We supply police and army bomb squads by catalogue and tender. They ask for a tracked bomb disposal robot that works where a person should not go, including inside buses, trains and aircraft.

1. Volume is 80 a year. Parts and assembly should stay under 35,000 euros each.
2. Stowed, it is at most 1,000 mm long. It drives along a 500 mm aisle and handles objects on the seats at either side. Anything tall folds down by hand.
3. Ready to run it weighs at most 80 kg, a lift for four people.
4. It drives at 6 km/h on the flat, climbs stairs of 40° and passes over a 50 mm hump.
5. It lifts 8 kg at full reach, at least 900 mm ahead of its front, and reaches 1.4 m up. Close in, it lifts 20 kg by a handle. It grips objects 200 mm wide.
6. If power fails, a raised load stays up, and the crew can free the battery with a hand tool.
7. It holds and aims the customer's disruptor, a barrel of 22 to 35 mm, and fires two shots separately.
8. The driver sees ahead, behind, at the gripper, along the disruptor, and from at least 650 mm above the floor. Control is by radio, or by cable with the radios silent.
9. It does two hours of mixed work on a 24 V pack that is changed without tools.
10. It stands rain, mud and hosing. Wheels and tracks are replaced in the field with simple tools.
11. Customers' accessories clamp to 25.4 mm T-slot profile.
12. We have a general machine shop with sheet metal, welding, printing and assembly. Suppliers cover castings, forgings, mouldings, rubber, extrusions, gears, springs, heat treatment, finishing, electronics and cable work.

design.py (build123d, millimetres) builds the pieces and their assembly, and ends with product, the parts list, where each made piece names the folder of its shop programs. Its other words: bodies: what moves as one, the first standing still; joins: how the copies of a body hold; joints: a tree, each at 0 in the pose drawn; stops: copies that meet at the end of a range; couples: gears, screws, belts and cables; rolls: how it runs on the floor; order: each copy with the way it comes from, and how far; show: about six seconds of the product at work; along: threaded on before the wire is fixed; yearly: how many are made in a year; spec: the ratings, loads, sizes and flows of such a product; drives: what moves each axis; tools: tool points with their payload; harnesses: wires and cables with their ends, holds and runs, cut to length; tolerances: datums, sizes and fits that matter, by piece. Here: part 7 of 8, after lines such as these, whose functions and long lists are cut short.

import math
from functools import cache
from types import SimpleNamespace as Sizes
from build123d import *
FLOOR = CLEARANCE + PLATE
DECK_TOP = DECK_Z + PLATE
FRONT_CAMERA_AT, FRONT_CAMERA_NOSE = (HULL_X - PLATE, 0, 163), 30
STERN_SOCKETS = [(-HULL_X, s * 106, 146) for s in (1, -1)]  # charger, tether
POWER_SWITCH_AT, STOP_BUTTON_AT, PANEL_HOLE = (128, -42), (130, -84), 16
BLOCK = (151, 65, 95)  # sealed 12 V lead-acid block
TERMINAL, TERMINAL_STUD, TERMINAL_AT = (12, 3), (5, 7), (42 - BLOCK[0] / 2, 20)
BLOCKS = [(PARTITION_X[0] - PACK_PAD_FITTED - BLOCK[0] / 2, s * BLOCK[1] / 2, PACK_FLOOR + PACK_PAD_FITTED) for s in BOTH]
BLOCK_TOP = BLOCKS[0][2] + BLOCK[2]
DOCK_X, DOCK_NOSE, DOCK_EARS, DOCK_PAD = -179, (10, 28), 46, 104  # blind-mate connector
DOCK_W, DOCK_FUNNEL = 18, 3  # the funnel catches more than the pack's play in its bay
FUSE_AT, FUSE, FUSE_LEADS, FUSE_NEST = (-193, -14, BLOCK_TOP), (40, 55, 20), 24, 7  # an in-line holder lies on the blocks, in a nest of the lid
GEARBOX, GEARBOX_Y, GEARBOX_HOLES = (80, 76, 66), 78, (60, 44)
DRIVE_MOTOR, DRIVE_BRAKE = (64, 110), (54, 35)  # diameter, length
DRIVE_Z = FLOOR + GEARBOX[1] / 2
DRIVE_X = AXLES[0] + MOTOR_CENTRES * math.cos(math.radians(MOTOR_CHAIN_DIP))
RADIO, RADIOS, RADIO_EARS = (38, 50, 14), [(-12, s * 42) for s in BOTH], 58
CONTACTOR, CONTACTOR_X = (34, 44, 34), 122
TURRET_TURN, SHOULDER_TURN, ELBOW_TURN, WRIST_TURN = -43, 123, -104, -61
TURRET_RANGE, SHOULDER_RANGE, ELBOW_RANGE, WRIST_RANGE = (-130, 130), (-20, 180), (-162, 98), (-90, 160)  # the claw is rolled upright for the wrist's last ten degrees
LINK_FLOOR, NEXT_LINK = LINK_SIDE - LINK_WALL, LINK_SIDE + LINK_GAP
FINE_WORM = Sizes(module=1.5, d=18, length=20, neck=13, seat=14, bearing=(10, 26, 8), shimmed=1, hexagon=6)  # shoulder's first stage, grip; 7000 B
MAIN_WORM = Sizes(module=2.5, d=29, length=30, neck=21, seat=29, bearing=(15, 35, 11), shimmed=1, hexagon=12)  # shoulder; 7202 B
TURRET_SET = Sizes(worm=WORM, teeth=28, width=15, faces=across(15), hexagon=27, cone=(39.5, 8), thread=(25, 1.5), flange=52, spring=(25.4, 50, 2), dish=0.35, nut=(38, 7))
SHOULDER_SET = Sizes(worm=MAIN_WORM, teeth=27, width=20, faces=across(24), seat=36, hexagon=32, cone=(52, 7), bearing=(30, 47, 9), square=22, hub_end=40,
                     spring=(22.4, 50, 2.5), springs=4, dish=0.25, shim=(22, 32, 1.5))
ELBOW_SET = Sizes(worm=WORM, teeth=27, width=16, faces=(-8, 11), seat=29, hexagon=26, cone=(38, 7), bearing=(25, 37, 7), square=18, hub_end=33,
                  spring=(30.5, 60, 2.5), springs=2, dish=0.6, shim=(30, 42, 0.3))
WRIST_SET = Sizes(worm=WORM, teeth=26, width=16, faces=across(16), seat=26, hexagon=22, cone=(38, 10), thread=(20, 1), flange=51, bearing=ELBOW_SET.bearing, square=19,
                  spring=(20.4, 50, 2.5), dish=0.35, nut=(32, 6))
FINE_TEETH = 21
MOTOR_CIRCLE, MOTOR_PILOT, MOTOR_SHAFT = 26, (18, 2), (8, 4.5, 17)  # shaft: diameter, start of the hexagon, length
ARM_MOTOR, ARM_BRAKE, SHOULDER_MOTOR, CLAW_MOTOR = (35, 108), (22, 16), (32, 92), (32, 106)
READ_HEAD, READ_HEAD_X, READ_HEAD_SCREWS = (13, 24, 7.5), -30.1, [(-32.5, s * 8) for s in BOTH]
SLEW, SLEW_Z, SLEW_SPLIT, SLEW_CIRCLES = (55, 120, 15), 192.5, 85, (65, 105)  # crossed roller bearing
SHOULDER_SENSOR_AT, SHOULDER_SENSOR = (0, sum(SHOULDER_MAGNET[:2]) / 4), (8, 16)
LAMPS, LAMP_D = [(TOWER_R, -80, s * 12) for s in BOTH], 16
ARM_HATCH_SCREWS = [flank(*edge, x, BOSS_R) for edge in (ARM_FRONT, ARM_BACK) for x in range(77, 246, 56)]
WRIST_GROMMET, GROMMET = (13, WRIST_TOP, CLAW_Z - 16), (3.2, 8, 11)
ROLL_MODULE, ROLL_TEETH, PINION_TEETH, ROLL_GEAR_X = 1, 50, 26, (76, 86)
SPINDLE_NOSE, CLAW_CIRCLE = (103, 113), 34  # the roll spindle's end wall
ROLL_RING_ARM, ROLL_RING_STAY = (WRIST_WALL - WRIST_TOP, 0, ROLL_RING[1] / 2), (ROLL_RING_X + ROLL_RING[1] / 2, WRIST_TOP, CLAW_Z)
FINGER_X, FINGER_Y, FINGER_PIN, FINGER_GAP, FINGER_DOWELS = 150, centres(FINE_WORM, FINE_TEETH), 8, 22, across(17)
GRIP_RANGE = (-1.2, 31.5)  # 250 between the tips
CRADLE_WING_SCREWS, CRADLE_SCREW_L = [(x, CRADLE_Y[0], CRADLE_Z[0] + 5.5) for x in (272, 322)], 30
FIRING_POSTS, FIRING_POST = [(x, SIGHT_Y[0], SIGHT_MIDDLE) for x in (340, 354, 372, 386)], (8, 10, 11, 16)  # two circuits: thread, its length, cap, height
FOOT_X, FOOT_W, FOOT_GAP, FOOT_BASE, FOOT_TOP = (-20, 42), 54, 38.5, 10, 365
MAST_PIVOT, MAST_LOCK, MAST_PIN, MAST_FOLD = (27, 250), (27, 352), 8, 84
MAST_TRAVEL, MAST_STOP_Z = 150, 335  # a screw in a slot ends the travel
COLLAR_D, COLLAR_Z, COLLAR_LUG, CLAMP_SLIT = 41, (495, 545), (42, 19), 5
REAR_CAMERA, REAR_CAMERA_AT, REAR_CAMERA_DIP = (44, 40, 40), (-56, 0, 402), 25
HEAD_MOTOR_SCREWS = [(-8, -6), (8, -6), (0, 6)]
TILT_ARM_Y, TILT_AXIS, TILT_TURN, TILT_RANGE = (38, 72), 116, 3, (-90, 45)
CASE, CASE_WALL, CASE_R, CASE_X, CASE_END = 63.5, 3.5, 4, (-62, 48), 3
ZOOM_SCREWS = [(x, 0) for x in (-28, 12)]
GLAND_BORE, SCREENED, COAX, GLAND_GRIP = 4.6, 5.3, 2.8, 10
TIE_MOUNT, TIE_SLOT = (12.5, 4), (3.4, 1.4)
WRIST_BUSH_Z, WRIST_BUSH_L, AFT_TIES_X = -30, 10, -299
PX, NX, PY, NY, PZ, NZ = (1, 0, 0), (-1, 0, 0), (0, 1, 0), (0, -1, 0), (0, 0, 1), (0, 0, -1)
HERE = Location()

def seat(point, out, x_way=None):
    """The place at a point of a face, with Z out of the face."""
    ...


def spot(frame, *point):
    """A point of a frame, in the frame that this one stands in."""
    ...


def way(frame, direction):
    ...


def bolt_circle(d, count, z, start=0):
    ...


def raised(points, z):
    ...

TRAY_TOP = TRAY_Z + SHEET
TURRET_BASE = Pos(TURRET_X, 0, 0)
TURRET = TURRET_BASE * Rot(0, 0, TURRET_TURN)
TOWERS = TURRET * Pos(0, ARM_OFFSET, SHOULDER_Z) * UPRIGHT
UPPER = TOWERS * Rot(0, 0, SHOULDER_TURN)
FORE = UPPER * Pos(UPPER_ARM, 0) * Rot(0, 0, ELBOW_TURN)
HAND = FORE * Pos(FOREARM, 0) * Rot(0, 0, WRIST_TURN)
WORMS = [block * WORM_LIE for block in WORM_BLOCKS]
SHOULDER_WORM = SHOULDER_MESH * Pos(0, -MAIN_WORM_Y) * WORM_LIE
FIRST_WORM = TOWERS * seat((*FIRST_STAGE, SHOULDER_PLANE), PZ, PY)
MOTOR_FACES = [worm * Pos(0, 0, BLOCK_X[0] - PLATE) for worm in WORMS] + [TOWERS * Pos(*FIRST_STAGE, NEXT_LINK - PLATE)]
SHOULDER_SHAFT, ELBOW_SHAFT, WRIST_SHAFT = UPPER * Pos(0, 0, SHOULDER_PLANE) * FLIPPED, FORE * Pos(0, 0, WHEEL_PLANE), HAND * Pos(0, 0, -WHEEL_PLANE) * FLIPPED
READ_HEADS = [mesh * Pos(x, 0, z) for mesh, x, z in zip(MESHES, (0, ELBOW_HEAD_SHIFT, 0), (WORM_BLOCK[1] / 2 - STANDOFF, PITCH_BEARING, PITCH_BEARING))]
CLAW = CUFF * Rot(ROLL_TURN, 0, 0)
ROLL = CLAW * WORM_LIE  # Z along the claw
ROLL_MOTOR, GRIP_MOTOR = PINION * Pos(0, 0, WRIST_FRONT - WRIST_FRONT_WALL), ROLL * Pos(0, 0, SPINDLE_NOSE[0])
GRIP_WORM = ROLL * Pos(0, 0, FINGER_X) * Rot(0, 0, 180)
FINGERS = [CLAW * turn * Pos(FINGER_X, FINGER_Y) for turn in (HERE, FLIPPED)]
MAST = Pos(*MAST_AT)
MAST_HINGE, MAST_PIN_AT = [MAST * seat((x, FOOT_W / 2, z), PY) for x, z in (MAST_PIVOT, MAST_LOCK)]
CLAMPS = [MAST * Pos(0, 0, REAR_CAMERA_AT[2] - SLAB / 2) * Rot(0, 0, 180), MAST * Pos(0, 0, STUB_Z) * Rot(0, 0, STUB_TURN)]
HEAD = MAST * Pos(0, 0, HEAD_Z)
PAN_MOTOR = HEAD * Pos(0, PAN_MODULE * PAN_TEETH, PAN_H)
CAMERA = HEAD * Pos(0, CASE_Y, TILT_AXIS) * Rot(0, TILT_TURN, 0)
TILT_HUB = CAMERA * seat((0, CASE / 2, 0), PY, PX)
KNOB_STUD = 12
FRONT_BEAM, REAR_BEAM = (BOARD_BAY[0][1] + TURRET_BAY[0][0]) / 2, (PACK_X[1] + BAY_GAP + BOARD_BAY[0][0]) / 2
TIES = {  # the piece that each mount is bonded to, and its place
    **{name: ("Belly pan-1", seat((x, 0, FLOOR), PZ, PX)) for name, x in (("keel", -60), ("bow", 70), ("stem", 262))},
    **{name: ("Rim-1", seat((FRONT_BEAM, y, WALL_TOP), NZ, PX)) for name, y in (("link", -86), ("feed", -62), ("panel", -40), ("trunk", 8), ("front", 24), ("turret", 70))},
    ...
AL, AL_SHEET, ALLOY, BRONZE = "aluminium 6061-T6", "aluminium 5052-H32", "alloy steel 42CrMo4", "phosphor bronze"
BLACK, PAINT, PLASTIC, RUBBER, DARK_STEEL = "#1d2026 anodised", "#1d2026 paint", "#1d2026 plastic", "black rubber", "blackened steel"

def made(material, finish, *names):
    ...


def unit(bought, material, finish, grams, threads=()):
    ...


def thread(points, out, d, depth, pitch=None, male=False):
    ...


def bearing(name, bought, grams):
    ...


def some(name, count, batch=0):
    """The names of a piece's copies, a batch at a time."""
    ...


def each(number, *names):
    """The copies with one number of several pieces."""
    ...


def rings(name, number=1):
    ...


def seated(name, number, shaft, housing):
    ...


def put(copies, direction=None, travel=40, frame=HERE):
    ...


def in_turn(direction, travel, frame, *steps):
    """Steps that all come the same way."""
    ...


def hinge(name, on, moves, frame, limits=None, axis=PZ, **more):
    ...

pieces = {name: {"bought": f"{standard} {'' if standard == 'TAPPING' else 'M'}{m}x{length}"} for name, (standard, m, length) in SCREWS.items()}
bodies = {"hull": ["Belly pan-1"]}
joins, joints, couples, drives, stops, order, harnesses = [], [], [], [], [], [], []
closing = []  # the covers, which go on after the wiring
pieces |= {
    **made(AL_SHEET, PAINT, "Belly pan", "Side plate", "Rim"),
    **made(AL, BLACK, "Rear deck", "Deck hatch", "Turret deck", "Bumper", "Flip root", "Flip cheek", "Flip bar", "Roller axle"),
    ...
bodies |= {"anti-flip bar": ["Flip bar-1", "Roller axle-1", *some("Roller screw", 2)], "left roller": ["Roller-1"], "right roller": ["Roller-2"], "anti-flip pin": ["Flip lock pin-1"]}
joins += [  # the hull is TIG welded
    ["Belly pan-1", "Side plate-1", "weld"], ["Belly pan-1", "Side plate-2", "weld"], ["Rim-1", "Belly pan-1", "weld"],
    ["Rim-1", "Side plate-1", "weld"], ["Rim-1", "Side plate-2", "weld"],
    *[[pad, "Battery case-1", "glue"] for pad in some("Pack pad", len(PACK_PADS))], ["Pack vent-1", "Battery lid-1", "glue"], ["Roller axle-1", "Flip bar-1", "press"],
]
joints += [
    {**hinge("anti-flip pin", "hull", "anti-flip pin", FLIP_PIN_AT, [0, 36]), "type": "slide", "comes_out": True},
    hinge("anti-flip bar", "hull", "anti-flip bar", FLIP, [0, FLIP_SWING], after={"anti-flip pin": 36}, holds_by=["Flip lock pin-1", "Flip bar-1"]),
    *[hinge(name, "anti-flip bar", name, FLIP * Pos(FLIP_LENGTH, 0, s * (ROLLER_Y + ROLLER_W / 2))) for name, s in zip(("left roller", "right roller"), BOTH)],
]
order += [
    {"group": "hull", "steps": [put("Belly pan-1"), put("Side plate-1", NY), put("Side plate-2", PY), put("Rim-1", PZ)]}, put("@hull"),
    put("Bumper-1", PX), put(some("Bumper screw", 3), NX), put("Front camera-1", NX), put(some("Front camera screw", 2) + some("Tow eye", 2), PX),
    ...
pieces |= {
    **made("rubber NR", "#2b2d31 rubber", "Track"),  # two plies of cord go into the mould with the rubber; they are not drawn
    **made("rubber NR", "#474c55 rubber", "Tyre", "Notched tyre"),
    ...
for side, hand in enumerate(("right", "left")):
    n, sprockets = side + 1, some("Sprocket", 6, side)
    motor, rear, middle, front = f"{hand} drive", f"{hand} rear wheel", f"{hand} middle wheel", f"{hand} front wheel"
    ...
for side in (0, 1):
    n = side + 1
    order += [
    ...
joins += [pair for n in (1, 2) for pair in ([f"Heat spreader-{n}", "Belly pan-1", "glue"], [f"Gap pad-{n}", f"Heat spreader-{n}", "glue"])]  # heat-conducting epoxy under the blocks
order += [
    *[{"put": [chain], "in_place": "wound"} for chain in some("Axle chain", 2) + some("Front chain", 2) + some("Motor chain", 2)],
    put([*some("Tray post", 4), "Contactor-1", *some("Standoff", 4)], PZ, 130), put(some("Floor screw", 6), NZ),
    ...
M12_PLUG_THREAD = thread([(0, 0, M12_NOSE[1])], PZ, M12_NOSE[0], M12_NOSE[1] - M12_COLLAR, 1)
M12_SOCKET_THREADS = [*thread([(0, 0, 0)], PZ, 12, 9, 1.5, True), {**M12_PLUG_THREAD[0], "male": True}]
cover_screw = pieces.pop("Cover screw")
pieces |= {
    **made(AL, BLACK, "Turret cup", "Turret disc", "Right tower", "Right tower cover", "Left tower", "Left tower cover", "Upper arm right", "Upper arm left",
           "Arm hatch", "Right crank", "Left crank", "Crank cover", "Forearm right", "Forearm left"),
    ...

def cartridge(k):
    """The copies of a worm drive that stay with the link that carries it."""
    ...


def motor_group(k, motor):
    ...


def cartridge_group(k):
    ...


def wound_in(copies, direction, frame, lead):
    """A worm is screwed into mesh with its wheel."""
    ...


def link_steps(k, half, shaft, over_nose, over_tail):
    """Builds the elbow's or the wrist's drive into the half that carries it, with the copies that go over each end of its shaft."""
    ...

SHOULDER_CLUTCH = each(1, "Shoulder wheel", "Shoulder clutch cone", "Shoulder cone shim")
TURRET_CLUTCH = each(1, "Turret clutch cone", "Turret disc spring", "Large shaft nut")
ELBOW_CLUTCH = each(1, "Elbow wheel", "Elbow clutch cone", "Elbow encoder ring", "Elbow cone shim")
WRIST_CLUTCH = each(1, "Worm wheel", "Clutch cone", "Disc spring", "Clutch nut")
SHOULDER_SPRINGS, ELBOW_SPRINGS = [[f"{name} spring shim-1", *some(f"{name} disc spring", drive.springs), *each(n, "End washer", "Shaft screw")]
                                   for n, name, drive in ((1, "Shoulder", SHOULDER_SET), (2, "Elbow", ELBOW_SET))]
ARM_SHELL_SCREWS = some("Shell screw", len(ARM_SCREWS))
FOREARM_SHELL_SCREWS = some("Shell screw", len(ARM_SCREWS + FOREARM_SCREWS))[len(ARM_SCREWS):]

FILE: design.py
# Each clutch wheel is listed with the link that it drives, though it slips under a knock
bodies |= {
    "turret": [
        *each(1, "Turret disc", "Turret bearing outer ring", "Turret spindle", "Turret wheel", "Encoder ring", "Right tower", "Right tower cover", "Left tower", "Left tower cover",
              "Worm cap", "Hand drive plug", "Front shroud", "Rear shroud", "Shoulder encoder", "Shoulder gearmotor", "Main worm bearing outer ring", "Shoulder bearing outer ring", "Shoulder tail bearing outer ring"),
        *TURRET_CLUTCH, *each(1, "Turret hub cone", "Worm bush", "Thrust bearing race", "Main worm shim", "Fine worm shim"),
        "Motor plate-4", *some("Motor plate screw", 4, 3), *some("Motor screw", 4, 3), *some("Outer ring screw", 7), "Turret stop sleeve-1", "Turret stop screw-1", *some("Spindle screw", 6),
        *some("Tower cover screw", 12), *some("Tower bolt", 7), *some("Worm cap screw", 4), *some("Shroud screw", 4), *some("Lamp", 2), *some("Lamp nut", 2), *some("Fine worm bearing outer ring", 2)],
    "upper arm": [
        *each(1, "Upper arm right", "Upper arm left", "Arm hatch", "Arm vent", "Shoulder shaft", "Shoulder bearing inner ring", "Shoulder tail bearing inner ring", "Shoulder spacer ring",
              "Shoulder hub", "Pitch bearing outer ring", "Elbow tail bearing outer ring", "Shoulder encoder ring"),
        *SHOULDER_CLUTCH, *SHOULDER_SPRINGS, *cartridge(1), *some("Block screw", 4), *ARM_SHELL_SCREWS, *some("Shell dowel", 2), *some("Trunnion bush", 2), "Joint board-2",
        *some("Board screw", 4, 3), *some("Hatch screw", len(ARM_HATCH_SCREWS))],
    "forearm": [
        *each(1, "Forearm right", "Forearm left", "Right crank", "Left crank", "Elbow shaft", "Pitch bearing inner ring", "Elbow tail bearing inner ring", "Spacer ring", "Wrist tail bearing outer ring"),
        "Elbow hub-1", "Elbow thrust washer-1", "Pitch bearing outer ring-2", *ELBOW_CLUTCH, *ELBOW_SPRINGS, *cartridge(2), *some("Block screw", 4, 1), *FOREARM_SHELL_SCREWS,
        *some("Shell dowel", 2, 1), *some("Crank cover", 2), *some("Crank bolt", 4), *some("Crank cover screw", 10), *each(1, "Forearm gland", "Wrist socket", "Wrist plug")],
    "wrist": [*each(1, "Wrist shaft", "Wrist nut", "Wrist tail bearing inner ring"), *each(2, "Pitch bearing inner ring", "Spacer ring"), "Encoder ring-2", *WRIST_CLUTCH],
    "shoulder worm": ["Shoulder worm-1", "First stage wheel-1", "Main worm bearing inner ring-1", "Thrust bearing cage-1"],
    "shoulder motor": ["First stage worm-1", "Shoulder gearmotor shaft-1", *some("Fine worm bearing inner ring", 2)],
}
joints += [hinge(name, on, moves, frame, [limit - turn for limit in limits]) for name, on, moves, frame, limits, turn in (
    ("turret", "hull", "turret", TURRET * Pos(0, 0, SLEW_Z), TURRET_RANGE, TURRET_TURN), ("shoulder", "turret", "upper arm", UPPER, SHOULDER_RANGE, SHOULDER_TURN),
    ("elbow", "upper arm", "forearm", FORE, ELBOW_RANGE, ELBOW_TURN), ("wrist", "forearm", "wrist", HAND, WRIST_RANGE, WRIST_TURN))]
joints += [hinge("shoulder worm", "turret", "shoulder worm", SHOULDER_WORM), hinge("shoulder motor", "turret", "shoulder motor", FIRST_WORM)]
couples += [
    {"follows": "shoulder worm", "drive": "shoulder", "ratio": -SHOULDER_SET.teeth, "between": ["Shoulder worm-1", "Shoulder wheel-1"]},
    {"follows": "shoulder motor", "drive": "shoulder worm", "ratio": FINE_TEETH, "between": ["First stage worm-1", "First stage wheel-1"]},
]
# Motor x ratio x 0.5 for a worm on bronze (0.61 for the fast first stage) gives 199 N m at the shoulder, 135 at the elbow, 130 at the wrist and 140 at the turret; wrist and turret
# are rated at the 70 that their work asks. The peaks lie within what the drivers' 5.5 A and the clutches pass. Turret, elbow and wrist have motor brakes, as a
# well greased 5 degree worm may creep; the shoulder's two worms in series hold by themselves.
drives.append({"joint": "shoulder", "by": ["Shoulder gearmotor-1", "Shoulder gearmotor shaft-1"], "rated": 190, "peak": 230, "speed": 6})
for k, (name, on, teeth, wheel, rated, peak) in enumerate((("turret", "hull", TURRET_SET.teeth, "Turret wheel-1", 70, 105),
                                                          ("elbow", "upper arm", ELBOW_SET.teeth, "Elbow wheel-1", 109, 150), ("wrist", "forearm", WRIST_SET.teeth, "Worm wheel-1", 70, 130))):
    worm, block = each(k + 1, "Worm", "Worm block")
    bodies[f"{name} worm"] = [worm, f"Arm gearmotor shaft-{k + 1}", *some("Worm bearing inner ring", 2, k)]
    joints.append(hinge(f"{name} worm", on, f"{name} worm", WORMS[k]))
    couples.append({"follows": f"{name} worm", "drive": name, "ratio": -teeth if name == "wrist" else teeth, "between": [worm, wheel]})
    drives.append({"joint": name, "by": each(k + 1, "Arm gearmotor", "Arm gearmotor shaft"), "rated": rated, "peak": peak, "speed": 396 // teeth, "brake": True})
    joins += [*seated("Worm bearing", 2 * k + 1, worm, block), *seated("Worm bearing", 2 * k + 2, worm, block), *[[dowel, block, "press"] for dowel in some("Block dowel", 2, k)]]
joins += [
    *seated("Fine worm bearing", 1, "First stage worm-1", "Right tower-1"), *seated("Fine worm bearing", 2, "First stage worm-1", "Right tower-1"),
    ["Worm bush-1", "Right tower-1", "press"], *seated("Main worm bearing", 1, "Shoulder worm-1", "Right tower-1"),
    ["Shoulder bearing outer ring-1", "Right tower-1", "press"], ["Shoulder tail bearing inner ring-1", "Shoulder shaft-1", "press"],
    ["Shoulder hub-1", "Upper arm right-1", "press"], ["Elbow hub-1", "Right crank-1", "press"],
    ["Pitch bearing outer ring-1", "Upper arm right-1", "press"], ["Elbow tail bearing inner ring-1", "Elbow shaft-1", "press"],
    *seated("Pitch bearing", 2, "Wrist shaft-1", "Forearm left-1"),
    *seated("Wrist tail bearing", 1, "Wrist shaft-1", "Forearm right-1"), ["Turret seal-1", "Turret cup-1", "press"],
    *[[ring, holder, "glue"] for ring, holder in zip([*some("Encoder ring", 2), "Elbow encoder ring-1", "Shoulder encoder ring-1"],
                                                     ("Turret hub cone-1", "Wrist shaft-1", "Elbow clutch cone-1", "Upper arm left-1"))],
    *[[piece, "Upper arm left-1", "press"] for piece in some("Trunnion bush", 2) + some("Shell dowel", 2)],
    *[[dowel, "Forearm left-1", "press"] for dowel in some("Shell dowel", 2, 1)],
]

# ---- Wrist, claw and tool bracket ----
CLAW_UNIT = "planetary gear motor 32 mm, 24 V 25 W, 246:1, 22 rpm, 8 N m, hexagon shaft 6, with encoder and suppression capacitors"
ROLL_RING_UNIT = "pancake slip ring 28 mm, 6 ways 2 A"
BARREL_THREAD = thread([(0, 0, 0)], PZ, 12, 9, 1.5, True)
FIRING_STANDOFFS = some("Standoff", 18)[14:]
pieces |= {
    **made(AL, BLACK, "Wrist housing", "Wrist cover", "Roll block", "Claw body", "Claw cap", "Claw camera riser", "Tool post", "Tool cradle", "Sight box", "Sight cover"),
    **made("aluminium 7075-T6", BLACK, "Finger plate"),
    **made(AL, "#c9a24a anodised", "Jaw"),
    **made("rubber NR", RUBBER, "Jaw pad"),
    **made(ALLOY, DARK_STEEL, "Roll spindle", "Roll pinion"), **made("steel C45", DARK_STEEL, "Roll spacer"),
    **made(ALLOY, "ground steel", "Grip worm"), **made(BRONZE, "bronze", "Finger wheel"), **made("PA12", PLASTIC, "Grip guard"),
    **bearing("Roll bearing", "ball bearing 6808-2RS, 40 x 52 x 7", 33),
    "Claw gearmotor": unit(CLAW_UNIT, "steel", "steel", 420, thread(bolt_circle(MOTOR_CIRCLE, 4, 0, 45), PZ, 3, 7)),
    "Claw gearmotor shaft": unit(CLAW_UNIT, "steel", "steel", 10),
    "Roll slip ring stator": unit(ROLL_RING_UNIT, "aluminium", BLACK, 14, thread([ROLL_RING_ARM], NX, 3, 8)), "Roll slip ring rotor": unit(ROLL_RING_UNIT, "PBT", PLASTIC, 8),
    "Finger pin": {"bought": "ISO2338 8x50"}, "Finger dowel": unit("hardened dowel pin ISO 8734, 4 x 30", "bearing steel", "ground steel", 3),
    "Finger spacer": unit("round spacer M4 x 22, tapped through", "aluminium", "aluminium", 4, thread([(0, 0, 0)], NZ, 4, FINGER_GAP)),
    "Grommet": unit("rubber grommet for an 8 mm hole, bore 3.2", "rubber EPDM", RUBBER, 0.5),
    "Claw camera": unit("sealed colour camera with LEDs, 12 V 1.5 W, 38 x 30 x 28", "aluminium", BLACK, 55),
    "Sight camera": unit("sealed colour sighting camera, 12 V 1 W, 24 mm barrel", "aluminium", BLACK, 28, BARREL_THREAD),
    "Laser": unit("green laser pointer module, 12 V 0.5 W, 20 x 125, with adjusters", "aluminium", BLACK, 75, BARREL_THREAD),
    "Tool dowel": {"bought": "ISO2338 5x16"},
    "Tool pivot washer": unit("large washer ISO 7093 M10, A2", "stainless steel", "stainless steel", 12),
    "Cradle wing screw": unit("wing screw DIN 316 M6 x 30, A2", "stainless steel", "stainless steel", 17, thread([(0, 0, 0)], PZ, 6, CRADLE_SCREW_L, male=True)),
    "Wrist cover screw": cover_screw, "Sight cover screw": cover_screw,
    **made("FR4", "green plastic", "Firing board"),
    "Sight socket": unit("panel socket M12, 8 pins, screened, IP67", "brass", "nickel", 14, M12_SOCKET_THREADS),
    "Sight plug": unit("straight plug M12, 8 pins, screened, IP67", "PBT", PLASTIC, 14, M12_PLUG_THREAD),
    "Arming switch": unit("key switch 12 mm, IP65, 1 NO, 30 V 1 A, key comes out when off", "zinc", "nickel", 15, BARREL_THREAD),
    "Firing post": unit("insulated binding post M8, sealed, 60 V 15 A", "brass", "nickel", 8, thread([(0, 0, 0)], PZ, *FIRING_POST[:2], male=True)),
}
bodies["forearm"] += [*each(1, "Tool post", "Tool cradle", "Tool pivot washer", "Tool pivot bolt", "Sight box", "Sight cover", "Sight camera", "Sight socket", "Sight plug",
                           "Lower laser screw", "Upper laser screw", "Arming switch", "Firing board"), *some("Firing post", 4), *FIRING_STANDOFFS, *some("Board screw", 4, 4),
                      *some("Tool dowel", 4), *some("Cradle wing screw", 2), *some("Sight screw", 4), *some("Sight cover screw", 4), *some("Laser", 2)]
bodies["wrist"] += [
    *each(1, "Wrist housing", "Wrist cover", "Grommet", "Roll block", "Claw gearmotor", "Roll slip ring stator", "Slip ring stay", "Claw camera riser", "Claw camera"),
    *some("Wrist cover screw", 5), *some("Roll block screw", 4), *some("Motor screw", 4, 4), *some("Roll bearing outer ring", 2), *some("Claw camera screw", 2)]
bodies |= {
    "claw": [*each(1, "Claw body", "Claw cap", "Roll spindle", "Roll spacer", "Roll slip ring rotor"), "Claw gearmotor-2", *some("Grip motor screw", 4), *some("Claw screw", 6),
             *some("Claw cap screw", 4), *some("Roll bearing inner ring", 2), *some("Fine worm bearing outer ring", 2, 1), "Fine worm shim-2", *some("Finger pin", 2),
             *some("Grip guard", 2), *some("Guard screw", 2)],
    "roll pinion": ["Roll pinion-1", "Claw gearmotor shaft-1"],
    "grip worm": ["Grip worm-1", "Claw gearmotor shaft-2", *some("Fine worm bearing inner ring", 2, 1)],
}
joints += [
    hinge("claw roll", "wrist", "claw", ROLL * Pos(0, 0, SPINDLE_NOSE[0])), hinge("roll pinion", "wrist", "roll pinion", ROLL_MOTOR), hinge("grip worm", "claw", "grip worm", GRIP_WORM),
    hinge("grip", "claw", "upper finger", FINGERS[0], list(GRIP_RANGE)), hinge("lower finger", "claw", "lower finger", FINGERS[1], list(GRIP_RANGE)),
]
couples += [
    {"follows": "roll pinion", "drive": "claw roll", "ratio": -ROLL_TEETH / PINION_TEETH, "between": ["Roll pinion-1", "Roll spindle-1"]},
    {"follows": "grip worm", "drive": "grip", "ratio": -FINE_TEETH, "between": ["Grip worm-1", "Finger wheel-1"]},
    {"follows": "lower finger", "drive": "grip worm", "ratio": -1 / FINE_TEETH, "between": ["Finger wheel-2", "Grip worm-1"]},
]
drives += [
    {"joint": "claw roll", "by": each(1, "Claw gearmotor", "Claw gearmotor shaft"), "rated": 14, "peak": 21, "speed": 68},
    {"joint": "grip", "by": each(2, "Claw gearmotor", "Claw gearmotor shaft"), "rated": 60, "peak": 90, "speed": 6},
]
joins += [
    *seated("Roll bearing", 1, "Roll spindle-1", "Roll block-1"), *seated("Roll bearing", 2, "Roll spindle-1", "Roll block-1"),
    *seated("Fine worm bearing", 3, "Grip worm-1", "Claw body-1"), *seated("Fine worm bearing", 4, "Grip worm-1", "Claw cap-1"),
    ["Roll pinion-1", "Claw gearmotor shaft-1", "glue"], ["Roll slip ring rotor-1", "Claw gearmotor-2", "glue"], ["Grommet-1", "Wrist housing-1", "snap"],
    *[[dowel, "Tool post-1", "press"] for dowel in some("Tool dowel", 4)],
]
finger_steps = []
for k, name in enumerate(("upper finger", "lower finger")):
    wheel, guard, spacer, jaw, pad, pin = each(k + 1, "Finger wheel", "Grip guard", "Finger spacer", "Jaw", "Jaw pad", "Finger pin")
    plates, dowels = some("Finger plate", 2, k), some("Finger dowel", 2, k)
    bodies[name] = [*plates, wheel, spacer, jaw, pad, *dowels, *some("Finger screw", 6, k)]
    joins += [[pad, jaw, "glue"], [pin, "Claw body-1", "press"], *[[dowel, piece, "press"] for dowel in dowels for piece in (wheel, *plates)]]
    finger_steps += [
        {"group": name, "steps": [
            put(plates[1]), *in_turn(PZ, 40, FINGERS[k], dowels, [wheel, spacer, jaw], guard, plates[0], some("Finger screw", 3, 2 * k)),
            put(some("Finger screw", 3, 2 * k + 1), NZ, 20, FINGERS[k]), put(pad, NY, 10, FINGERS[k])]},
        put(f"@{name}", PY, 50, FINGERS[k]), put(pin, PZ, 60, CLAW), put(f"Guard screw-{k + 1}", PZ, 20, FINGERS[k]),
    ]
claw_steps = [  # after the wrist nut, which the grip motor covers
    {"group": "roll unit", "steps": [put("Roll block-1"), *in_turn(NX, 60, HAND, rings("Roll bearing"), "@roll spindle"), *in_turn(PX, 40, HAND, "Roll spacer-1", rings("Roll bearing", 2))]},
    # The grip worm and its bearings are pressed in on the bench, where an anvil backs the rear inner ring through the body's spigot.
    {"group": "grip unit", "steps": [put("Claw body-1"), *in_turn(PX, 90, HAND, rings("Fine worm bearing", 3), "Grip worm-1", rings("Fine worm bearing", 4))]},
    *in_turn(PX, 90, HAND, "@roll unit", some("Roll block screw", 4), "@grip unit", some("Claw screw", 6), "Fine worm shim-2", "Claw cap-1", some("Claw cap screw", 4)),
    *finger_steps, put(["Roll slip ring rotor-1", "Roll slip ring stator-1"], NZ, 50, HAND),
    *in_turn(PY, 30, HAND, ["Slip ring stay-1", "Grommet-1", "Claw camera riser-1"], "Claw camera-1", some("Claw camera screw", 2)),
]
order += [
    {"group": "roll spindle", "steps": [
        put("Roll spindle-1"), put(each(2, "Claw gearmotor", "Claw gearmotor shaft"), NZ, 60, ROLL), put(some("Grip motor screw", 4), PZ, 20, ROLL)]},
    {"group": "hand", "steps": [
        put("Wrist housing-1"), {"put": each(1, "Claw gearmotor", "Claw gearmotor shaft"), "path": [way(HAND, (-MOTOR_PILOT[1] - 0.2, 0, 0)), way(HAND, (0, 0, -60))]},
        *in_turn(PX, 110, HAND, some("Motor screw", 4, 4), "Roll pinion-1")]},
    {"group": "tool bracket", "steps": [
        put("Tool cradle-1"), put(some("Cradle wing screw", 2), NY, 35, FORE), *in_turn(PZ, 40, FORE, "Sight box-1", some("Sight screw", 4)),
        put([*some("Laser", 2), "Sight camera-1"], PX, 20, FORE), put("Sight socket-1", NX, 20, FORE),
        put("Arming switch-1", PY, 30, FORE), put(some("Firing post", 4), NY, 20, FORE), *in_turn(PZ, 40, FORE, FIRING_STANDOFFS, "Firing board-1", some("Board screw", 4, 4)),
        put("Lower laser screw-1", NY, 20, FORE), put("Upper laser screw-1", PY, 30, FORE)]},
    {"group": "forearm", "steps": [
        *link_steps(1, "Forearm left-1", "Wrist shaft-1", ["Encoder ring-2"], WRIST_CLUTCH),
        {"group": "right crank", "steps": [put("Right crank-1"), put("Elbow hub-1", NZ, 30, FORE)]},
        *in_turn(PZ, 50, FORE, rings("Wrist tail bearing"), some("Shell dowel", 2, 1), "Forearm right-1", FOREARM_SHELL_SCREWS + each(1, "Forearm gland", "Wrist socket"),
                 "Wrist plug-1", "@right crank", some("Crank bolt", 2)),
        *in_turn(NZ, 70, FORE, "Spacer ring-2", "@hand", "Wrist nut-1"), *claw_steps]},
    {"group": "drive half", "steps": [*link_steps(0, "Upper arm right-1", "Elbow shaft-1", ELBOW_CLUTCH, [rings("Elbow tail bearing")]), put("Shoulder hub-1", PZ, 30, UPPER),
                                      put("Arm vent-1", NY, 20, UPPER)]},
    {"group": "board half", "steps": [
        put("Upper arm left-1"), put(["Shoulder encoder ring-1", *some("Trunnion bush", 2)], NZ, 20, UPPER),
        *in_turn(PZ, 40, UPPER, ["Joint board-2", *some("Shell dowel", 2)], some("Board screw", 4, 3))]},
    {"group": "turret deck", "steps": [
        put("Turret cup-1"), *in_turn(PZ, 40, HERE, "Turret seal-1", "Turret deck-1", [*some("Cup screw", 8), "Power switch-1", "Stop button-1"]), put(some("Panel nut", 2), NZ)]},
    {"group": "arm", "steps": [
        {"group": "shoulder clutch", "steps": [put("Shoulder shaft-1"), *in_turn(PZ, 70, SHOULDER_SHAFT, *SHOULDER_CLUTCH)]},
        {"group": "main worm", "steps": [put("Shoulder worm-1"), put(rings("Main worm bearing"), PZ, 20, SHOULDER_WORM)]},
        motor_group(3, ["Shoulder gearmotor-1", "Shoulder gearmotor shaft-1"]), cartridge_group(0),
        put("Right tower-1"), *in_turn(PZ, 60, TOWERS, rings("Fine worm bearing"), rings("Shoulder bearing")),
        *in_turn(PX, 90, TOWERS, "Worm bush-1", each(1, "Thrust bearing race", "Thrust bearing cage"), "First stage wheel-1"), put("@shoulder clutch", PZ, 90, TOWERS),
        wound_in("@main worm", PZ, SHOULDER_WORM, math.pi * MAIN_WORM.module),  # a sleeve presses the outer ring home, once the first stage wheel's hexagon is lined up
        *in_turn(PX, 40, TOWERS, "Main worm shim-1", "Worm cap-1", some("Worm cap screw", 4)),
        wound_in("First stage worm-1", PZ, FIRST_WORM, math.pi * FINE_WORM.module),
        *in_turn(PZ, 30, TOWERS, rings("Fine worm bearing", 2), "Fine worm shim-1", rings("Shoulder tail bearing")),
        *in_turn(NZ, 60, TOWERS, "@motor 4", some("Motor plate screw", 4, 3), "Shoulder spacer ring-1", "@drive half", *SHOULDER_SPRINGS),
        # The cover waits until the springs have drawn the cones home: before that the shaft stands proud, and the cover would press it in through the bearings' balls.
        *in_turn(PZ, 30, TOWERS, "Right tower cover-1", [*some("Tower cover screw", 6), "Hand drive plug-1"]),
        put("@board half", NZ, 60, TOWERS), put(ARM_SHELL_SCREWS, PZ, 40, UPPER), *in_turn(NZ, 60, TOWERS, "Left tower-1", "Shoulder encoder-1"),
        *in_turn(NZ, 90, HERE, "Turret disc-1", some("Tower bolt", 7), "Turret spindle-1", some("Spindle screw", 6), rings("Turret bearing"), some("Outer ring screw", 7),
                 "Turret stop sleeve-1", "Turret stop screw-1",
                 "@turret deck", some("Inner ring screw", 8)),
        {"group": "turret wheel", "steps": [put("Turret hub cone-1"), put("Encoder ring-1", PZ), put("Turret wheel-1", NZ)]},
        {"group": "turret drive", "steps": [
            put("Turret drive mount-1"), put("@worm drive 1", NZ), put(some("Turret block screw", 4), PZ), put("@turret wheel", NY),
            put(some("Standoff", 2, 6), NZ), put("Encoder read head-1", NX), put(some("Read head screw", 2), NZ)]},
        *in_turn(NZ, 70, HERE, "@turret drive", some("Mount screw", 4), *TURRET_CLUTCH),
        *in_turn(PZ, 50, FORE, "Spacer ring-1", "Elbow thrust washer-1", "@forearm", *ELBOW_SPRINGS, "Crank cover-1", some("Crank cover screw", 5)),
        *in_turn(NZ, 30, FORE, "Left crank-1", some("Crank bolt", 2, 1)),
        {"group": "tool post", "steps": [put("Tool post-1"), put(some("Tool dowel", 2), NZ, 20, FORE), put(some("Tool dowel", 2, 1), PZ, 20, FORE)]},
        *in_turn(PZ, 90, FORE, "@tool post", "@tool bracket", "Tool pivot washer-1", "Tool pivot bolt-1"), put("Sight plug-1", NX, 20, FORE)]},
    {"put": ["@arm"], "path": [(0, 0, 10), (5, 0, 0), (0, 0, 85)]}, put(some("Deck screw", 8, 1), PZ, 20),
]
closing += [
    {"group": "front shroud", "steps": [put("Front shroud-1"), put(some("Lamp", 2), PX, 20, TOWERS), put(some("Lamp nut", 2), NX, 20, TOWERS)]},
    put("@front shroud", PX, 60, TOWERS), put("Rear shroud-1", NX, 60, TOWERS),
    *[{"put": some("Shroud screw", 2, k), "path": [(0, 0, 12), way(TOWERS, (s * 50, 0, 0))]} for k, s in enumerate((1, -1))],
    *in_turn(NZ, 20, TOWERS, "Left tower cover-1", some("Tower cover screw", 6, 1), "Crank cover-2", some("Crank cover screw", 5, 1), "Wrist cover-1", some("Wrist cover screw", 5)),
    *in_turn(PZ, 20, TOWERS, "Arm hatch-1", some("Hatch screw", len(ARM_HATCH_SCREWS)), "Sight cover-1", some("Sight cover screw", 4)),
]

# ---- Mast, head and antennas ----
HEAD_UNIT = "flat worm gear motor 24 V 3 W, 8 rpm, 0.8 N m, 32 x 24, with encoder, slip clutch and suppression capacitors"
PAN_RING_UNIT = "capsule slip ring 12.5 mm, 18 ways 1.5 A"
ANTENNA_THREAD = thread([(0, 0, 0)], PZ, 12, 12, 1.5, True)
pieces |= {
    **made(AL, BLACK, "Mast foot", "Mast heel", "Lower mast tube", "Upper mast tube", "Mast collar", "Rear camera bracket", "Data antenna bracket", "Pan box", "Pan lid",
           "Tilt arm", "Tilt cover", "Camera case", "Camera back", "Camera front", "Antenna foot", "Antenna post"),
    **made(AL, "aluminium", "Antenna plate"),
    **made("stainless steel 303", "stainless steel", "Tilt hub"), **made("aluminium 7075-T6", BLACK, "Pan spigot"),
    **made("brass C360", "brass", "Pan gear", "Pan pinion"), **made("PA12", PLASTIC, "Speaker box"),
    **bearing("Pan bearing", "BEARING 6803", 8), **bearing("Tilt bearing", "BEARING 6801", 6),
    "Mast pivot washer": {"bought": "ISO7089 M8"},
    "Tilt circlip": {**unit("circlip DIN 471, 12 x 1", "spring steel", DARK_STEEL, 0.5), "flexible": True},
    "Mast lock pin": unit("ball lock pin 8 x 50, button handle", "stainless steel", "stainless steel", 44),
    "Star knob": unit("five-lobe knob 32, stud M6 x 12", "PA6", PLASTIC, 14, thread([(0, 0, 0)], PZ, 6, KNOB_STUD, male=True)),
    "Collar knob": unit("five-lobe knob 32, stud M5 x 20", "PA6", PLASTIC, 14, thread([(0, 0, 0)], PZ, 5, 20, male=True)),
    "Camera gland": unit("low cable gland M8, IP68", "brass", "nickel", 4, thread([(0, 0, 0)], PZ, GROMMET[1], CASE_WALL, male=True)),
    "Rear camera": unit("sealed colour camera with infrared ring, 12 V 2 W, 44 x 40 x 40", "aluminium", BLACK, 105, thread([(0, REAR_CAMERA[1] / 2, 0)], PY, 4, 9)),
    "Data antenna": unit("900 MHz stub antenna, 30 x 56", "ABS", PLASTIC, 50, ANTENNA_THREAD),
    "Video antenna": unit("2.4 GHz collinear antenna, 24 x 158", "ABS", PLASTIC, 75, ANTENNA_THREAD),
    "Head gearmotor": unit(HEAD_UNIT, "zinc", "steel", 62, thread(raised(HEAD_MOTOR_SCREWS, 0), PZ, 3, 6.5)),
    "Head gearmotor shaft": unit(HEAD_UNIT, "steel", "steel", 3),
    "Pan slip ring stator": unit(PAN_RING_UNIT, "PBT", PLASTIC, 5), "Pan slip ring rotor": unit(PAN_RING_UNIT, "PBT", PLASTIC, 2),
    "Camera window": unit("coated glass window 50 x 2", "glass", "clear", 10),
    "Zoom camera": unit("26x zoom block camera, 12 V 3.5 W, 88 x 50 x 52", "steel", DARK_STEEL, 235, thread(raised(ZOOM_SCREWS, 0), NZ, 3, 6)),
    "Speaker": unit("waterproof speaker 40 mm, 8 ohm 2 W", "steel", PLASTIC, 24),
    "Microphone": unit("waterproof electret microphone 9.7 x 5", "aluminium", "aluminium", 1),
    "Pan lid screw": cover_screw, "Tilt cover screw": cover_screw, "Head grommet": pieces["Grommet"],
}
bodies |= {
    "mast pin": ["Mast lock pin-1"],
    "mast": [*each(1, "Mast heel", "Fold stop screw", "Lower mast tube", "Mast collar", "Rear camera bracket", "Data antenna bracket", "Rear camera", "Rear camera screw", "Data antenna"),
             "Collar screw-1", "Collar knob-1", *some("Clamp screw", 2)],
    "mast top": [*each(1, "Upper mast tube", "Mast stop screw", "Pan spigot", "Pan gear", "Pan slip ring stator"), *some("Spigot screw", 2), *some("Pan bearing inner ring", 2)],
    "head": [*each(1, "Pan box", "Pan lid", "Pan slip ring rotor", "Tilt arm", "Tilt cover", "Head grommet"), *some("Pan bearing outer ring", 2), *some("Pan lid screw", 4),
             *some("Pan box screw", 6), *some("Head gearmotor", 2), *some("Head motor screw", 6), *some("Tilt arm screw", 3), *some("Tilt cover screw", 3), *some("Tilt bearing outer ring", 2)],
    "pan pinion": ["Pan pinion-1", "Head gearmotor shaft-1"],
    "camera": [*each(1, "Camera case", "Camera back", "Camera front", "Camera window", "Zoom camera", "Tilt hub", "Tilt circlip", "Camera gland"), "Head gearmotor shaft-2",
               *some("Tilt hub screw", 3), *some("Camera screw", 4), *some("Tilt bearing inner ring", 2)],
}
joints += [
    {**hinge("mast pin", "hull", "mast pin", MAST_PIN_AT, [0, 62]), "type": "slide", "comes_out": True},
    hinge("mast fold", "hull", "mast", MAST_HINGE, [0, MAST_FOLD], after={"turret": -TURRET_TURN, "mast pin": FOOT_W}, holds_by=["Mast lock pin-1", "Mast heel-1"]),
    {**hinge("mast height", "mast", "mast top", MAST * Pos(0, 0, COLLAR_Z[0]), [0, MAST_TRAVEL], holds_by=["Mast collar-1", "Upper mast tube-1"]), "type": "slide"},
    hinge("pan", "mast top", "head", HEAD), hinge("pan pinion", "head", "pan pinion", PAN_MOTOR),
    hinge("tilt", "head", "camera", TILT_HUB, [limit - TILT_TURN for limit in TILT_RANGE]),
]
stops += [{"joint": "mast height", "at": at, "between": ["Mast stop screw-1", "Lower mast tube-1"]} for at in (0, MAST_TRAVEL)]
stops.append({"joint": "mast fold", "at": MAST_FOLD, "between": ["Fold stop screw-1", "Mast foot-1"]})
couples.append({"follows": "pan pinion", "drive": "pan", "ratio": 1, "between": ["Pan pinion-1", "Pan gear-1"]})
drives += [{"joint": name, "by": each(k + 1, "Head gearmotor", "Head gearmotor shaft"), "rated": 0.75, "peak": 1.2, "speed": 48} for k, name in enumerate(("pan", "tilt"))]
joins += [
    ["Lower mast tube-1", "Mast heel-1", "glue"], *[[f"{name}-1", "Lower mast tube-1", "clamp"] for name in ("Mast collar", "Rear camera bracket", "Data antenna bracket")],
    *[join for n in (1, 2) for join in seated("Pan bearing", n, "Pan spigot-1", "Pan box-1") + seated("Tilt bearing", n, "Tilt hub-1", "Tilt arm-1")],
    ["Tilt circlip-1", "Tilt hub-1", "snap"], ["Pan gear-1", "Pan spigot-1", "press"], ["Pan pinion-1", "Head gearmotor shaft-1", "glue"],
    ["Pan slip ring stator-1", "Pan spigot-1", "glue"], ["Pan slip ring rotor-1", "Pan box-1", "glue"],
    ["Camera front-1", "Camera case-1", "glue"], ["Camera window-1", "Camera front-1", "glue"],
    ["Head grommet-1", "Pan box-1", "snap"], ["Speaker-1", "Speaker box-1", "glue"], ["Microphone-1", "Speaker box-1", "glue"],
]
order += [
    {"group": "camera", "steps": [
        put("Camera case-1"), put("Tilt hub-1", PY), put(some("Tilt hub screw", 3), NY, 15), put("Camera gland-1", NY), put("Zoom camera-1", NX, 110, CAMERA),
        put(some("Camera screw", 2), NZ, 15, CAMERA), *in_turn(PX, 30, CAMERA, "Camera front-1", "Camera window-1")]},
    {"group": "pan lid", "steps": [
        put("Pan lid-1"), put("Tilt arm-1", PZ), *in_turn(NZ, 30, HERE, some("Tilt arm screw", 3), each(1, "Head gearmotor", "Head gearmotor shaft"), "Pan pinion-1"),
        put(some("Head motor screw", 3), PZ), put(rings("Tilt bearing"), NY)]},
    {"group": "tilt cover", "steps": [put("Tilt cover-1"), put(each(2, "Head gearmotor", "Head gearmotor shaft"), NY), put(some("Head motor screw", 3, 1), PY)]},
    {"group": "mast", "steps": [
        put("Lower mast tube-1"), *in_turn(PZ, 240, HERE, "Rear camera bracket-1", "Data antenna bracket-1", "Mast collar-1", "Upper mast tube-1"), put("Mast stop screw-1", PX),
        put("Mast heel-1", NZ, 80), *[put(f"Clamp screw-{k + 1}", NY, 30, clamp) for k, clamp in enumerate(CLAMPS)], put("Collar screw-1", PY), put("Collar knob-1", PY),
        put("Rear camera-1", PY), put("Rear camera screw-1", NY), put("Data antenna-1", PZ), put("Pan spigot-1", PZ), put(some("Spigot screw", 2), PX),
        *in_turn(PZ, 50, HERE, rings("Pan bearing"), "Pan box-1", rings("Pan bearing", 2), "Pan gear-1", ["Pan slip ring stator-1", "Pan slip ring rotor-1"]), put("Head grommet-1", NY),
        put(some("Pan box screw", 3), NX), put(some("Pan box screw", 3, 1), PX),
        *in_turn(PZ, 30, HERE, "@pan lid", some("Pan lid screw", 4)), put("@camera", NY),  # an anvil backs the first tilt bearing through the second one's seat
        put(rings("Tilt bearing", 2), PY), put("Tilt circlip-1", PY), put("@tilt cover", PY), put(some("Tilt cover screw", 3), PY)]},
    *in_turn(PZ, 170, HERE, "Mast foot-1", some("Foot screw", 2), "@mast"), *in_turn(PY, 70, HERE, "Mast pivot washer-1", "Mast pivot bolt-1", "Fold stop screw-1", "Mast lock pin-1"), put("Star knob-1", NX),
    {"group": "speaker", "steps": [put("Speaker box-1"), {"put": ["Speaker-1"], "path": [(0, 3, 0), (0, 0, -100)]}, {"put": ["Microphone-1"], "path": [(0, 3, 0), (0, 0, -60)]}]},
    *in_turn(PZ, 30, HERE, "@speaker", some("Speaker box screw", 2), "Antenna foot-1", some("Post screw", 2)),
    *in_turn(PZ, 60, HERE, "Antenna post-1", "Antenna plate-1", "Antenna plate screw-1", "Video antenna-1"), put("Star knob-2", PX),
]
closing += [put("Camera back-1", NX, 20, CAMERA), put(some("Camera screw", 2, 1), NZ, 15, CAMERA)]

# ---- Wiring ----
# BAT    battery, 24 V, fuse 40 A        -> drive board; the charger's socket feeds it through a diode and a 4 A fuse
# +24V   2 A fuse, power switch          -> control board (12 V 2 A: rear camera, speaker, microphone, and each radio through its own switch) and the drive board's logic
# RUN    +24V through the stop button    -> contactor coil and both track brakes, each with its own switch and diode on the drive board
# VM     BAT through the contactor       -> two bridges on the drive board -> track motors: 17 A rated, 32 A for a flight of stairs, 55 A peak. The bridges
#                                           sense their current and shorten their on-time so that the battery never gives over 36 A (26 A on stairs)
# VARM   VM, 7 A fuse; 6.5 A is shared   -> joint board 1: turret with its brake, shoulder, pan and tilt, their encoders; 12 V for lamps, front and zoom cameras
#                                        -> joint board 2: elbow and wrist with their brakes, roll and grip, their encoders; 12 V for the claw camera and the firing board with the sight
# VIDEO  75 ohm, 1 V                     -> each board ends, amplifies and picks its inputs, and drives the coax to the next one
# FIRE   12 V, arming key, arm relay     -> isolated 24 V on the firing board, 0.19 J -> two circuits; each pair of posts is shorted until its relay fires
# The video and the encoders of claw and head have their own screens and returns, which meet the supply's ground only on the joint board.
# The arm parts at plug pairs in the left crank, on the forearm, in the wrist housing and on the sight box.
DRIVE, CONTROL, HULL_JOINTS, ARM_JOINTS = "Drive board-1", "Control board-1", "Joint board-1", "Joint board-2"
COLOURS = ("red", "black", "orange", "blue", "white", "grey", "violet", "brown", "pink", "white", "orange", "blue", "grey", "black")
BEAM_TO_AFT = round(REAR_BEAM - AFT_TIES_X + 1)
MAIN_WIRE, MAIN_AMPS, CLAW_AMPS = "AWG8 silicone", 36, 1.05  # the wire bears 65 A
BUS, BUS_PINS = {"VARM": ("AWG18", 4.5), "BUS_A": None, "GND": ("AWG18", 4.5), "BUS_B": None}, (1, 2, 4, 5)
TOOL_NETS = ("M3A", "M3B", "+12V", "GND", "VIDEO_TOOL", "VIDEO_GND", "+3V3", "ZOOM", "POS3", "POS4", "M4A", "M4B", "POS_GND", "SCREEN")
TOOL_PLUG = [f"GND>{net}" if net in ("VIDEO_GND", "POS_GND", "SCREEN") else net for net in TOOL_NETS]
TOOL_CABLE = "x0.08 PUR robot cable, video pair and encoder cores each screened"


def plug(board, ref, **more):
    return {"board": board, "ref": ref, "keyed": "numbered sleeve and lead length", **more}


def threaded_plug(board, ref):
    return plug(board, ref, fitted_in_place=True)


def end(on, frame, point, out, by="lead", **more):
    return {"on": on, "by": by, "at": spot(frame, *point), "out": way(frame, out), **more}


def soldered(on, frame, point, out, **more):
    return end(on, frame, point, out, "solder", pitch=1.3, **more)


def inline(on, frame, point, out, by, mates, **more):
    return end(on, frame, point, out, by, row=way(frame, PY), mates=mates, keyed="numbered sleeve", **more)


def braided(*run):
    return {"via": list(run), "cover": "braid"}


def fork(frame, point, along, **more):
    return {"at": spot(frame, *point), "along": way(frame, along), **more}


def strip(on, frame, point, along):
    return fork(frame, point, along, on=on, by="strip")


def gland(copy, frame, point, out):
    return fork(frame * seat(point, out), (0, 0, GLAND_GRIP), PZ, by=copy)


def tie_mount(name):
    return f"Tie mount-{list(TIES).index(name) + 1}"


def tie(name, bundle, **more):
    return fork(TIES[name][1], (0, 0, TIE_MOUNT[1] + bundle / 2), PX, tie=tie_mount(name), **more)


def stern_ties(name, bundle):
    """Put on through the rim's windows, before the rear deck."""
    return {"beam": tie(name, bundle, after="Control board-1"), "aft": tie(f"{name} aft", bundle, after="Control board-1")}


def led(frame, *points):
    return [spot(frame, *p) for p in points]


def current(net, amps):
    return 0.02 if net.split(">")[-1].startswith(("+3V3", "POS", "VIDEO", "BUS", "ZOOM", "SCREEN")) else amps


def wires(start, finish, nets, size="AWG28", amps=0.2, pins=None, far_pins=None):
    """One PTFE wire for each net; the pins count from 1 unless they are given."""
    count = range(1, len(nets) + 1)
    sizes = [(nets[net] if isinstance(nets, dict) else None) or (size, amps) for net in nets]
    return [[net, f"{start}.{a}", f"{finish}.{b}", f"{gauge} PTFE {COLOURS[a - 1]}", current(net, load)] for net, (gauge, load), a, b in zip(nets, sizes, pins or count, far_pins or count) if net]


def tool_wires(start, finish, *pins, amps=0.3):
    return wires(start, finish, [TOOL_NETS[pin - 1] for pin in pins], "AWG26" if amps > 1 else "AWG28", amps, pins)


def cable(kind, d, start, finish, nets, amps=0.3):
    return {"kind": kind, "d": d, "from": start, "to": finish, "cores": [[net, str(k + 1), str(k + 1), COLOURS[k], current(net, amps)] for k, net in enumerate(nets) if net]}


def coax(start, finish):
    return {"kind": "RG174 coax", "d": COAX, "from": start, "to": finish}


def video_line(start, finish, nets=("VIDEO", "GND"), pins=(3, 6), far_pins=None):
    cores = [[net, str(a), str(b), colour, 0.02] for net, a, b, colour in zip(nets, pins, far_pins or pins, ("white", "black"))]
    return {"kind": "75 ohm micro coax", "d": 1.2, "from": start, "to": finish, "cores": cores}


def motor_wires(channel, braked=True):
    brake = wires("drive", "motor", ("VARM", f"BRAKE{channel}"), "AWG24", 0.1, (3, 4), (3, 4)) if braked else []
    return wires("drive", "motor", (f"M{channel}A", f"M{channel}B"), "AWG20", 4) + brake + wires("sense", "encoder", ("+3V3", f"POS{channel}", "GND"), amps=0.02)


def harness(name, after, ends, holds, runs, wire_list=(), cables=()):
    harnesses.append({"name": name, "after": after, "ends": ends, "holds": holds, "runs": runs, "wires": list(wire_list), "cables": list(cables)})


def terminal(block, side):
    return end(f"Battery block-{block + 1}", Pos(*BLOCKS[block]), (TERMINAL_AT[0], side * TERMINAL_AT[1], BLOCK[2] + TERMINAL[1]), PX, "ring M5", row=PZ)


def fuse_lead(side):
    return end("Fuse-1", Pos(*FUSE_AT), (-side * FUSE_LEADS / 2, FUSE[1] / 2, (FUSE[2] - FUSE_NEST) / 2), PY)


def pack_pole(side):
    return end("Pack plug-1", HERE, (DOCK_X, side * 7, DOCK_PAD + 10), PZ, "solder", after="Pack plug-1")


def motor_tail(k, **more):
    return soldered(f"Arm gearmotor-{k + 1}", MOTOR_FACES[k], ((ARM_MOTOR[0] + ARM_BRAKE[0]) / 4, 0, -ARM_MOTOR[1]), NZ, row=way(MOTOR_FACES[k], PY), **more)


def read_head(k, **more):
    return soldered(f"Encoder read head-{k + 1}", READ_HEADS[k], (READ_HEAD_X - READ_HEAD[0] / 2, 0, -READ_HEAD[2] / 2), NX, **more)


def radio_end(k, point, **more):
    return end(("Video transmitter-1", "Data radio-1")[k], Pos(*RADIOS[k], TRAY_TOP + RADIO[2]), (*point, 0), PZ, **more)


LINK_LOOP = raised([(-266, -21), (-248, -11), (-248, 11), (-266, 21)], BLOCK_TOP + 6)
for name, net, colour, first, run, second in (
        ("Battery link", "MID", "blue", terminal(0, 1), [110, *LINK_LOOP], terminal(1, -1)), ("Battery plus", "CELLS", "red", terminal(1, 1), [125, (-222, 53, BLOCK_TOP + 6)], fuse_lead(1)),
        ("Fuse lead", "BAT", "red", fuse_lead(-1), [120, (-180, 36, 180)], pack_pole(1)), ("Battery minus", "GND", "black", terminal(0, -1), [215, (-205, -52, BLOCK_TOP + 6), (-179, -46, 175)], pack_pole(-1))):
    harness(name, "Fuse-1", {"a": first, "b": second}, {}, [["a", *run, "b"]], [[net, "a.1", "b.1", f"{MAIN_WIRE} {colour}", MAIN_AMPS]])
harness("Main supply", "Board screw-1",
        {"dock": end("Pack socket-1", HERE, (DOCK_X + DOCK_W / 2, 0, FLOOR + 8), PX), "board": plug(DRIVE, "J1")}, {"keel": tie("keel", 9), "bow": tie("bow", 9)},
        [["dock", 120, "keel", 135, "bow", 135, (96, -6, 112), (130, -11, 134), "board"]],
        [["GND", "dock.1", "board.1", f"{MAIN_WIRE} black", MAIN_AMPS], ["BAT", "dock.2", "board.2", f"{MAIN_WIRE} red", MAIN_AMPS]])
harness("Contactor", "Board screw-1",
        {"poles": end("Contactor-1", HERE, (CONTACTOR_X, 9, FLOOR + CONTACTOR[2]), PZ, "screw", pitch=10, row=PY), "board": plug(DRIVE, "J2")}, {},
        [["poles", 66, "board"]], [["BAT", "poles.1", "board.1", f"{MAIN_WIRE} red", MAIN_AMPS], ["VM", "poles.2", "board.2", f"{MAIN_WIRE} orange", MAIN_AMPS]])
harness("Coil", "Board screw-1", {"coil": end("Contactor-1", HERE, (CONTACTOR_X, -CONTACTOR[1] / 2, FLOOR + 26), NY), "board": plug(DRIVE, "J8")}, {},
        [["coil", 75, (140, -30, 116), "board"]], wires("board", "coil", ("RUN", "COIL"), "AWG24"))
for n, side, hand in ((1, -1, "Right"), (2, 1, "Left")):
    tail = (DRIVE_X + GEARBOX[0] / 2 + DRIVE_MOTOR[1] + DRIVE_BRAKE[1], side * (GEARBOX_Y - GEARBOX[2] / 2), DRIVE_Z)
    harness(f"{hand} drive", "Board screw-1",
            {"motor": end(f"Drive gearmotor-{n}", HERE, tail, PX), "bridge": plug(DRIVE, f"J{2 + n}"), "brake": plug(DRIVE, f"J{4 + n}")}, {"y": fork(HERE, (120, side * 46, 120), PX)},
            [["motor", 65, "y", 48, "bridge"], ["y", 55, "brake"]],
            wires("bridge", "motor", (f"M{hand[0]}A", f"M{hand[0]}B"), "6 mm2", 32) + wires("brake", "motor", ("RUN", f"BRAKE_{hand[0]}"), "AWG24", 0.35, far_pins=(3, 4)))
harness("Panel", "@arm",
        {**{name: end(copy, HERE, (*at, DECK_TOP - depth), NZ, "solder", after="Panel nut-1")
            for name, copy, at, depth in (("power", "Power switch-1", POWER_SWITCH_AT, 24), ("stop", "Stop button-1", STOP_BUTTON_AT, 26))},
         "board": plug(CONTROL, "J8")}, {"panel": tie("panel", 3.2)},
        [["power", 55, "panel", 154, (30, -40, 186), (-20, -46, 190), "board"], ["stop", 85, "panel"]],
        wires("board", "power", ("KEY", "+24V"), "AWG22", 1.6) + wires("board", "stop", ("+24V", "RUN"), "AWG22", 0.8, (3, 4)))
LINK_PINS = (1, 2, 4, 5, 6, 7, 9, 10)
harness("Control link", "Control board-1", {"drive": plug(DRIVE, "J9"), "control": plug(CONTROL, "J1")}, {"link": tie("link", 4.6)},
        [braided("drive", 165, (180, -72, 132), (122, -74, 160), "link", 163, (0, -82, 185), "control")],
        wires("drive", "control", ("+24V", "BUS_A", "CHARGE", "KEY", "GND", "BUS_B", "GND", "RUN"), "AWG22", 2, LINK_PINS, LINK_PINS), [video_line("drive", "control", pins=(3, 8))])
harness("Arm feed", "Control board-1", {"drive": plug(DRIVE, "J7"), "joints": plug(HULL_JOINTS, "J1")}, {"feed": tie("feed", 3.4)},
        [braided("drive", 235, (200, 40, 124), (180, -20, 140), (125, -62, 168), "feed"), ["feed", 44, "joints"]],
        wires("drive", "joints", BUS, "AWG26", 0.02, BUS_PINS, BUS_PINS), [video_line("drive", "joints")])
for k, (name, nets) in enumerate((("Video transmitter", ("VIDEO_12V", "GND", "VIDEO_OUT", "AUDIO")), ("Data radio", ("RADIO_12V", "GND", "RADIO_TX", "RADIO_RX", "VOICE")))):
    harness(name, "Control board-1", {"board": plug(CONTROL, f"J{4 + k}"), "radio": radio_end(k, (-13, 14 - 28 * k))}, {}, [["board", 50, "radio"]], wires("board", "radio", nets, "AWG26", 0.35))
for name, side, ref, nets, size, amps, point in (("charge", 1, "J7", ("CHARGER", "GND"), "AWG20", 2, STERN_SOCKETS[0]),
                                                 ("tether", -1, "J6", ("LINE_A", "LINE_B", "VIDEO_LINE", "GND", "VOICE_LINE", "AUDIO_LINE"), "AWG26", 0.1, STERN_SOCKETS[1])):
    harness(f"{name.title()} lead", "Control board-1", {"socket": end(f"{name.title()} socket-1", Pos(9, 0), point, PX, "solder", pitch=9 / len(nets)), "board": plug(CONTROL, ref)},
            stern_ties(name, 2.6),
            [["socket", 90, (-346, point[1], 162), (-332, side * 86, 178), "aft"], braided("aft", BEAM_TO_AFT, "beam"), ["beam", 60, "board"]], wires("board", "socket", nets, size, amps))
harness("Front camera", "Control board-1", {"board": plug(HULL_JOINTS, "J8"), "camera": end("Front camera-1", Pos(-26, 0), FRONT_CAMERA_AT, NX)},
        {"front": tie("front", 1.8), "stem": tie("stem", 1.8)},
        [{"via": ["board", 75, "front", 225, (108, 20, 155), (140, 22, 132), (200, 22, 115), "stem", 130, (300, 0, 105), (308, 0, 150), "camera"], "cover": "twisted"}],
        wires("board", "camera", ("+12V", "GND", "VIDEO_AUX")))

harness("Turret drive", "@arm",
        {"drive": plug(HULL_JOINTS, "J3"), "sense": plug(HULL_JOINTS, "J5"), "motor": motor_tail(0, after="Encoder read head-1"), "encoder": read_head(0, after="Encoder read head-1")},
        {"turret": tie("turret", 1.6), "y": fork(HERE, (58, 58, 191), PX)},
        [["motor", 80, "y", 18, "drive"], ["y", 50, "sense"], ["y", 34, "turret", 175, (135, 62, 184), (160, 30, 184), (185, 5, 171), "encoder"]], motor_wires(1))
harness("Arm trunk", "@arm",
        {"bus": threaded_plug(HULL_JOINTS, "J2"), "drive": threaded_plug(HULL_JOINTS, "J4"), "sense": threaded_plug(HULL_JOINTS, "J6"), "light": threaded_plug(HULL_JOINTS, "J9"),
         "arm": threaded_plug(ARM_JOINTS, "J1"), "motor": end("Shoulder gearmotor-1", MOTOR_FACES[3], (0, SHOULDER_MOTOR[0] / 2, 10 - SHOULDER_MOTOR[1]), PY),
         "encoder": end("Shoulder encoder-1", TOWERS, (*SHOULDER_SENSOR_AT, -NEXT_LINK - SHOULDER_SENSOR[1]), NZ),
         **{f"lamp{k + 1}": end(f"Lamp-{k + 1}", TOWERS * Pos(-12, 0), p, NX, "JST PH 2") for k, p in enumerate(LAMPS)}},
        {"trunk": tie("trunk", 4.8), "y": fork(TOWERS, (4, -71, -14), NZ, body="turret"), "tower": tie("tower", 4.6), "shoulder": tie("shoulder", 3.4)},
        [["bus", 103, "trunk"], ["drive", 60, "trunk"], ["sense", 90, "trunk"], ["light", 75, "trunk"],
         ["trunk", 328, (160, 4, 156), (215, 0, 120), (248, 0, 117), *led(TURRET_BASE, (0, 0, 140), (0, 0, 212)), "y", 70, *led(TOWERS, (14, -70, -38)), "tower",
          168, *led(TOWERS, (22, -10, -60), (0, 0, -42), (0, 0, -24)), *led(UPPER, (16, 0, -11), (33, 0, 0)), "shoulder", 49, "arm"],
         ["y", 85, *led(TOWERS, (8, -62, 16), (6, -84, 14)), "lamp1"], ["y", 85, *led(TOWERS, (16, -62, 18), (2, -70, 22)), "lamp2"], ["tower", 85, *led(TOWERS, (0, -28, -46)), "motor"], ["tower", 95, *led(TOWERS, (26, 14, -58)), "encoder"]],
        wires("bus", "arm", BUS, "AWG26", 0.02, BUS_PINS, BUS_PINS) + motor_wires(2, braked=False)
        + [wire for lamp in ("lamp1", "lamp2") for wire in wires("light", lamp, ("+12V", "LIGHT"), amps=0.13)], [video_line("bus", "arm", ("VIDEO_NEXT>VIDEO", "GND"))])
harness("Elbow drive", "@arm", {"drive": plug(ARM_JOINTS, "J3"), "sense": plug(ARM_JOINTS, "J5"), "motor": motor_tail(1, after="@link drive 1"), "encoder": read_head(1, after="@link drive 1")},
        {"y": fork(UPPER, (246, 14, 10), PX, body="upper arm")},
        [["motor", 28, "y", 37, "drive"], ["encoder", 140, *led(UPPER, (300, -2, 16)), "y", 40, "sense"]], motor_wires(1))
CLAW_POWER_PINS, CLAW_SENSE_PINS = (1, 2, 11, 12, 3, 4), (7, 9, 10, 13)
CLAW_POWER, CLAW_SENSE, CLAW_VIDEO = [[TOOL_NETS[pin - 1] for pin in pins] for pins in (CLAW_POWER_PINS, CLAW_SENSE_PINS, (5, 6))]
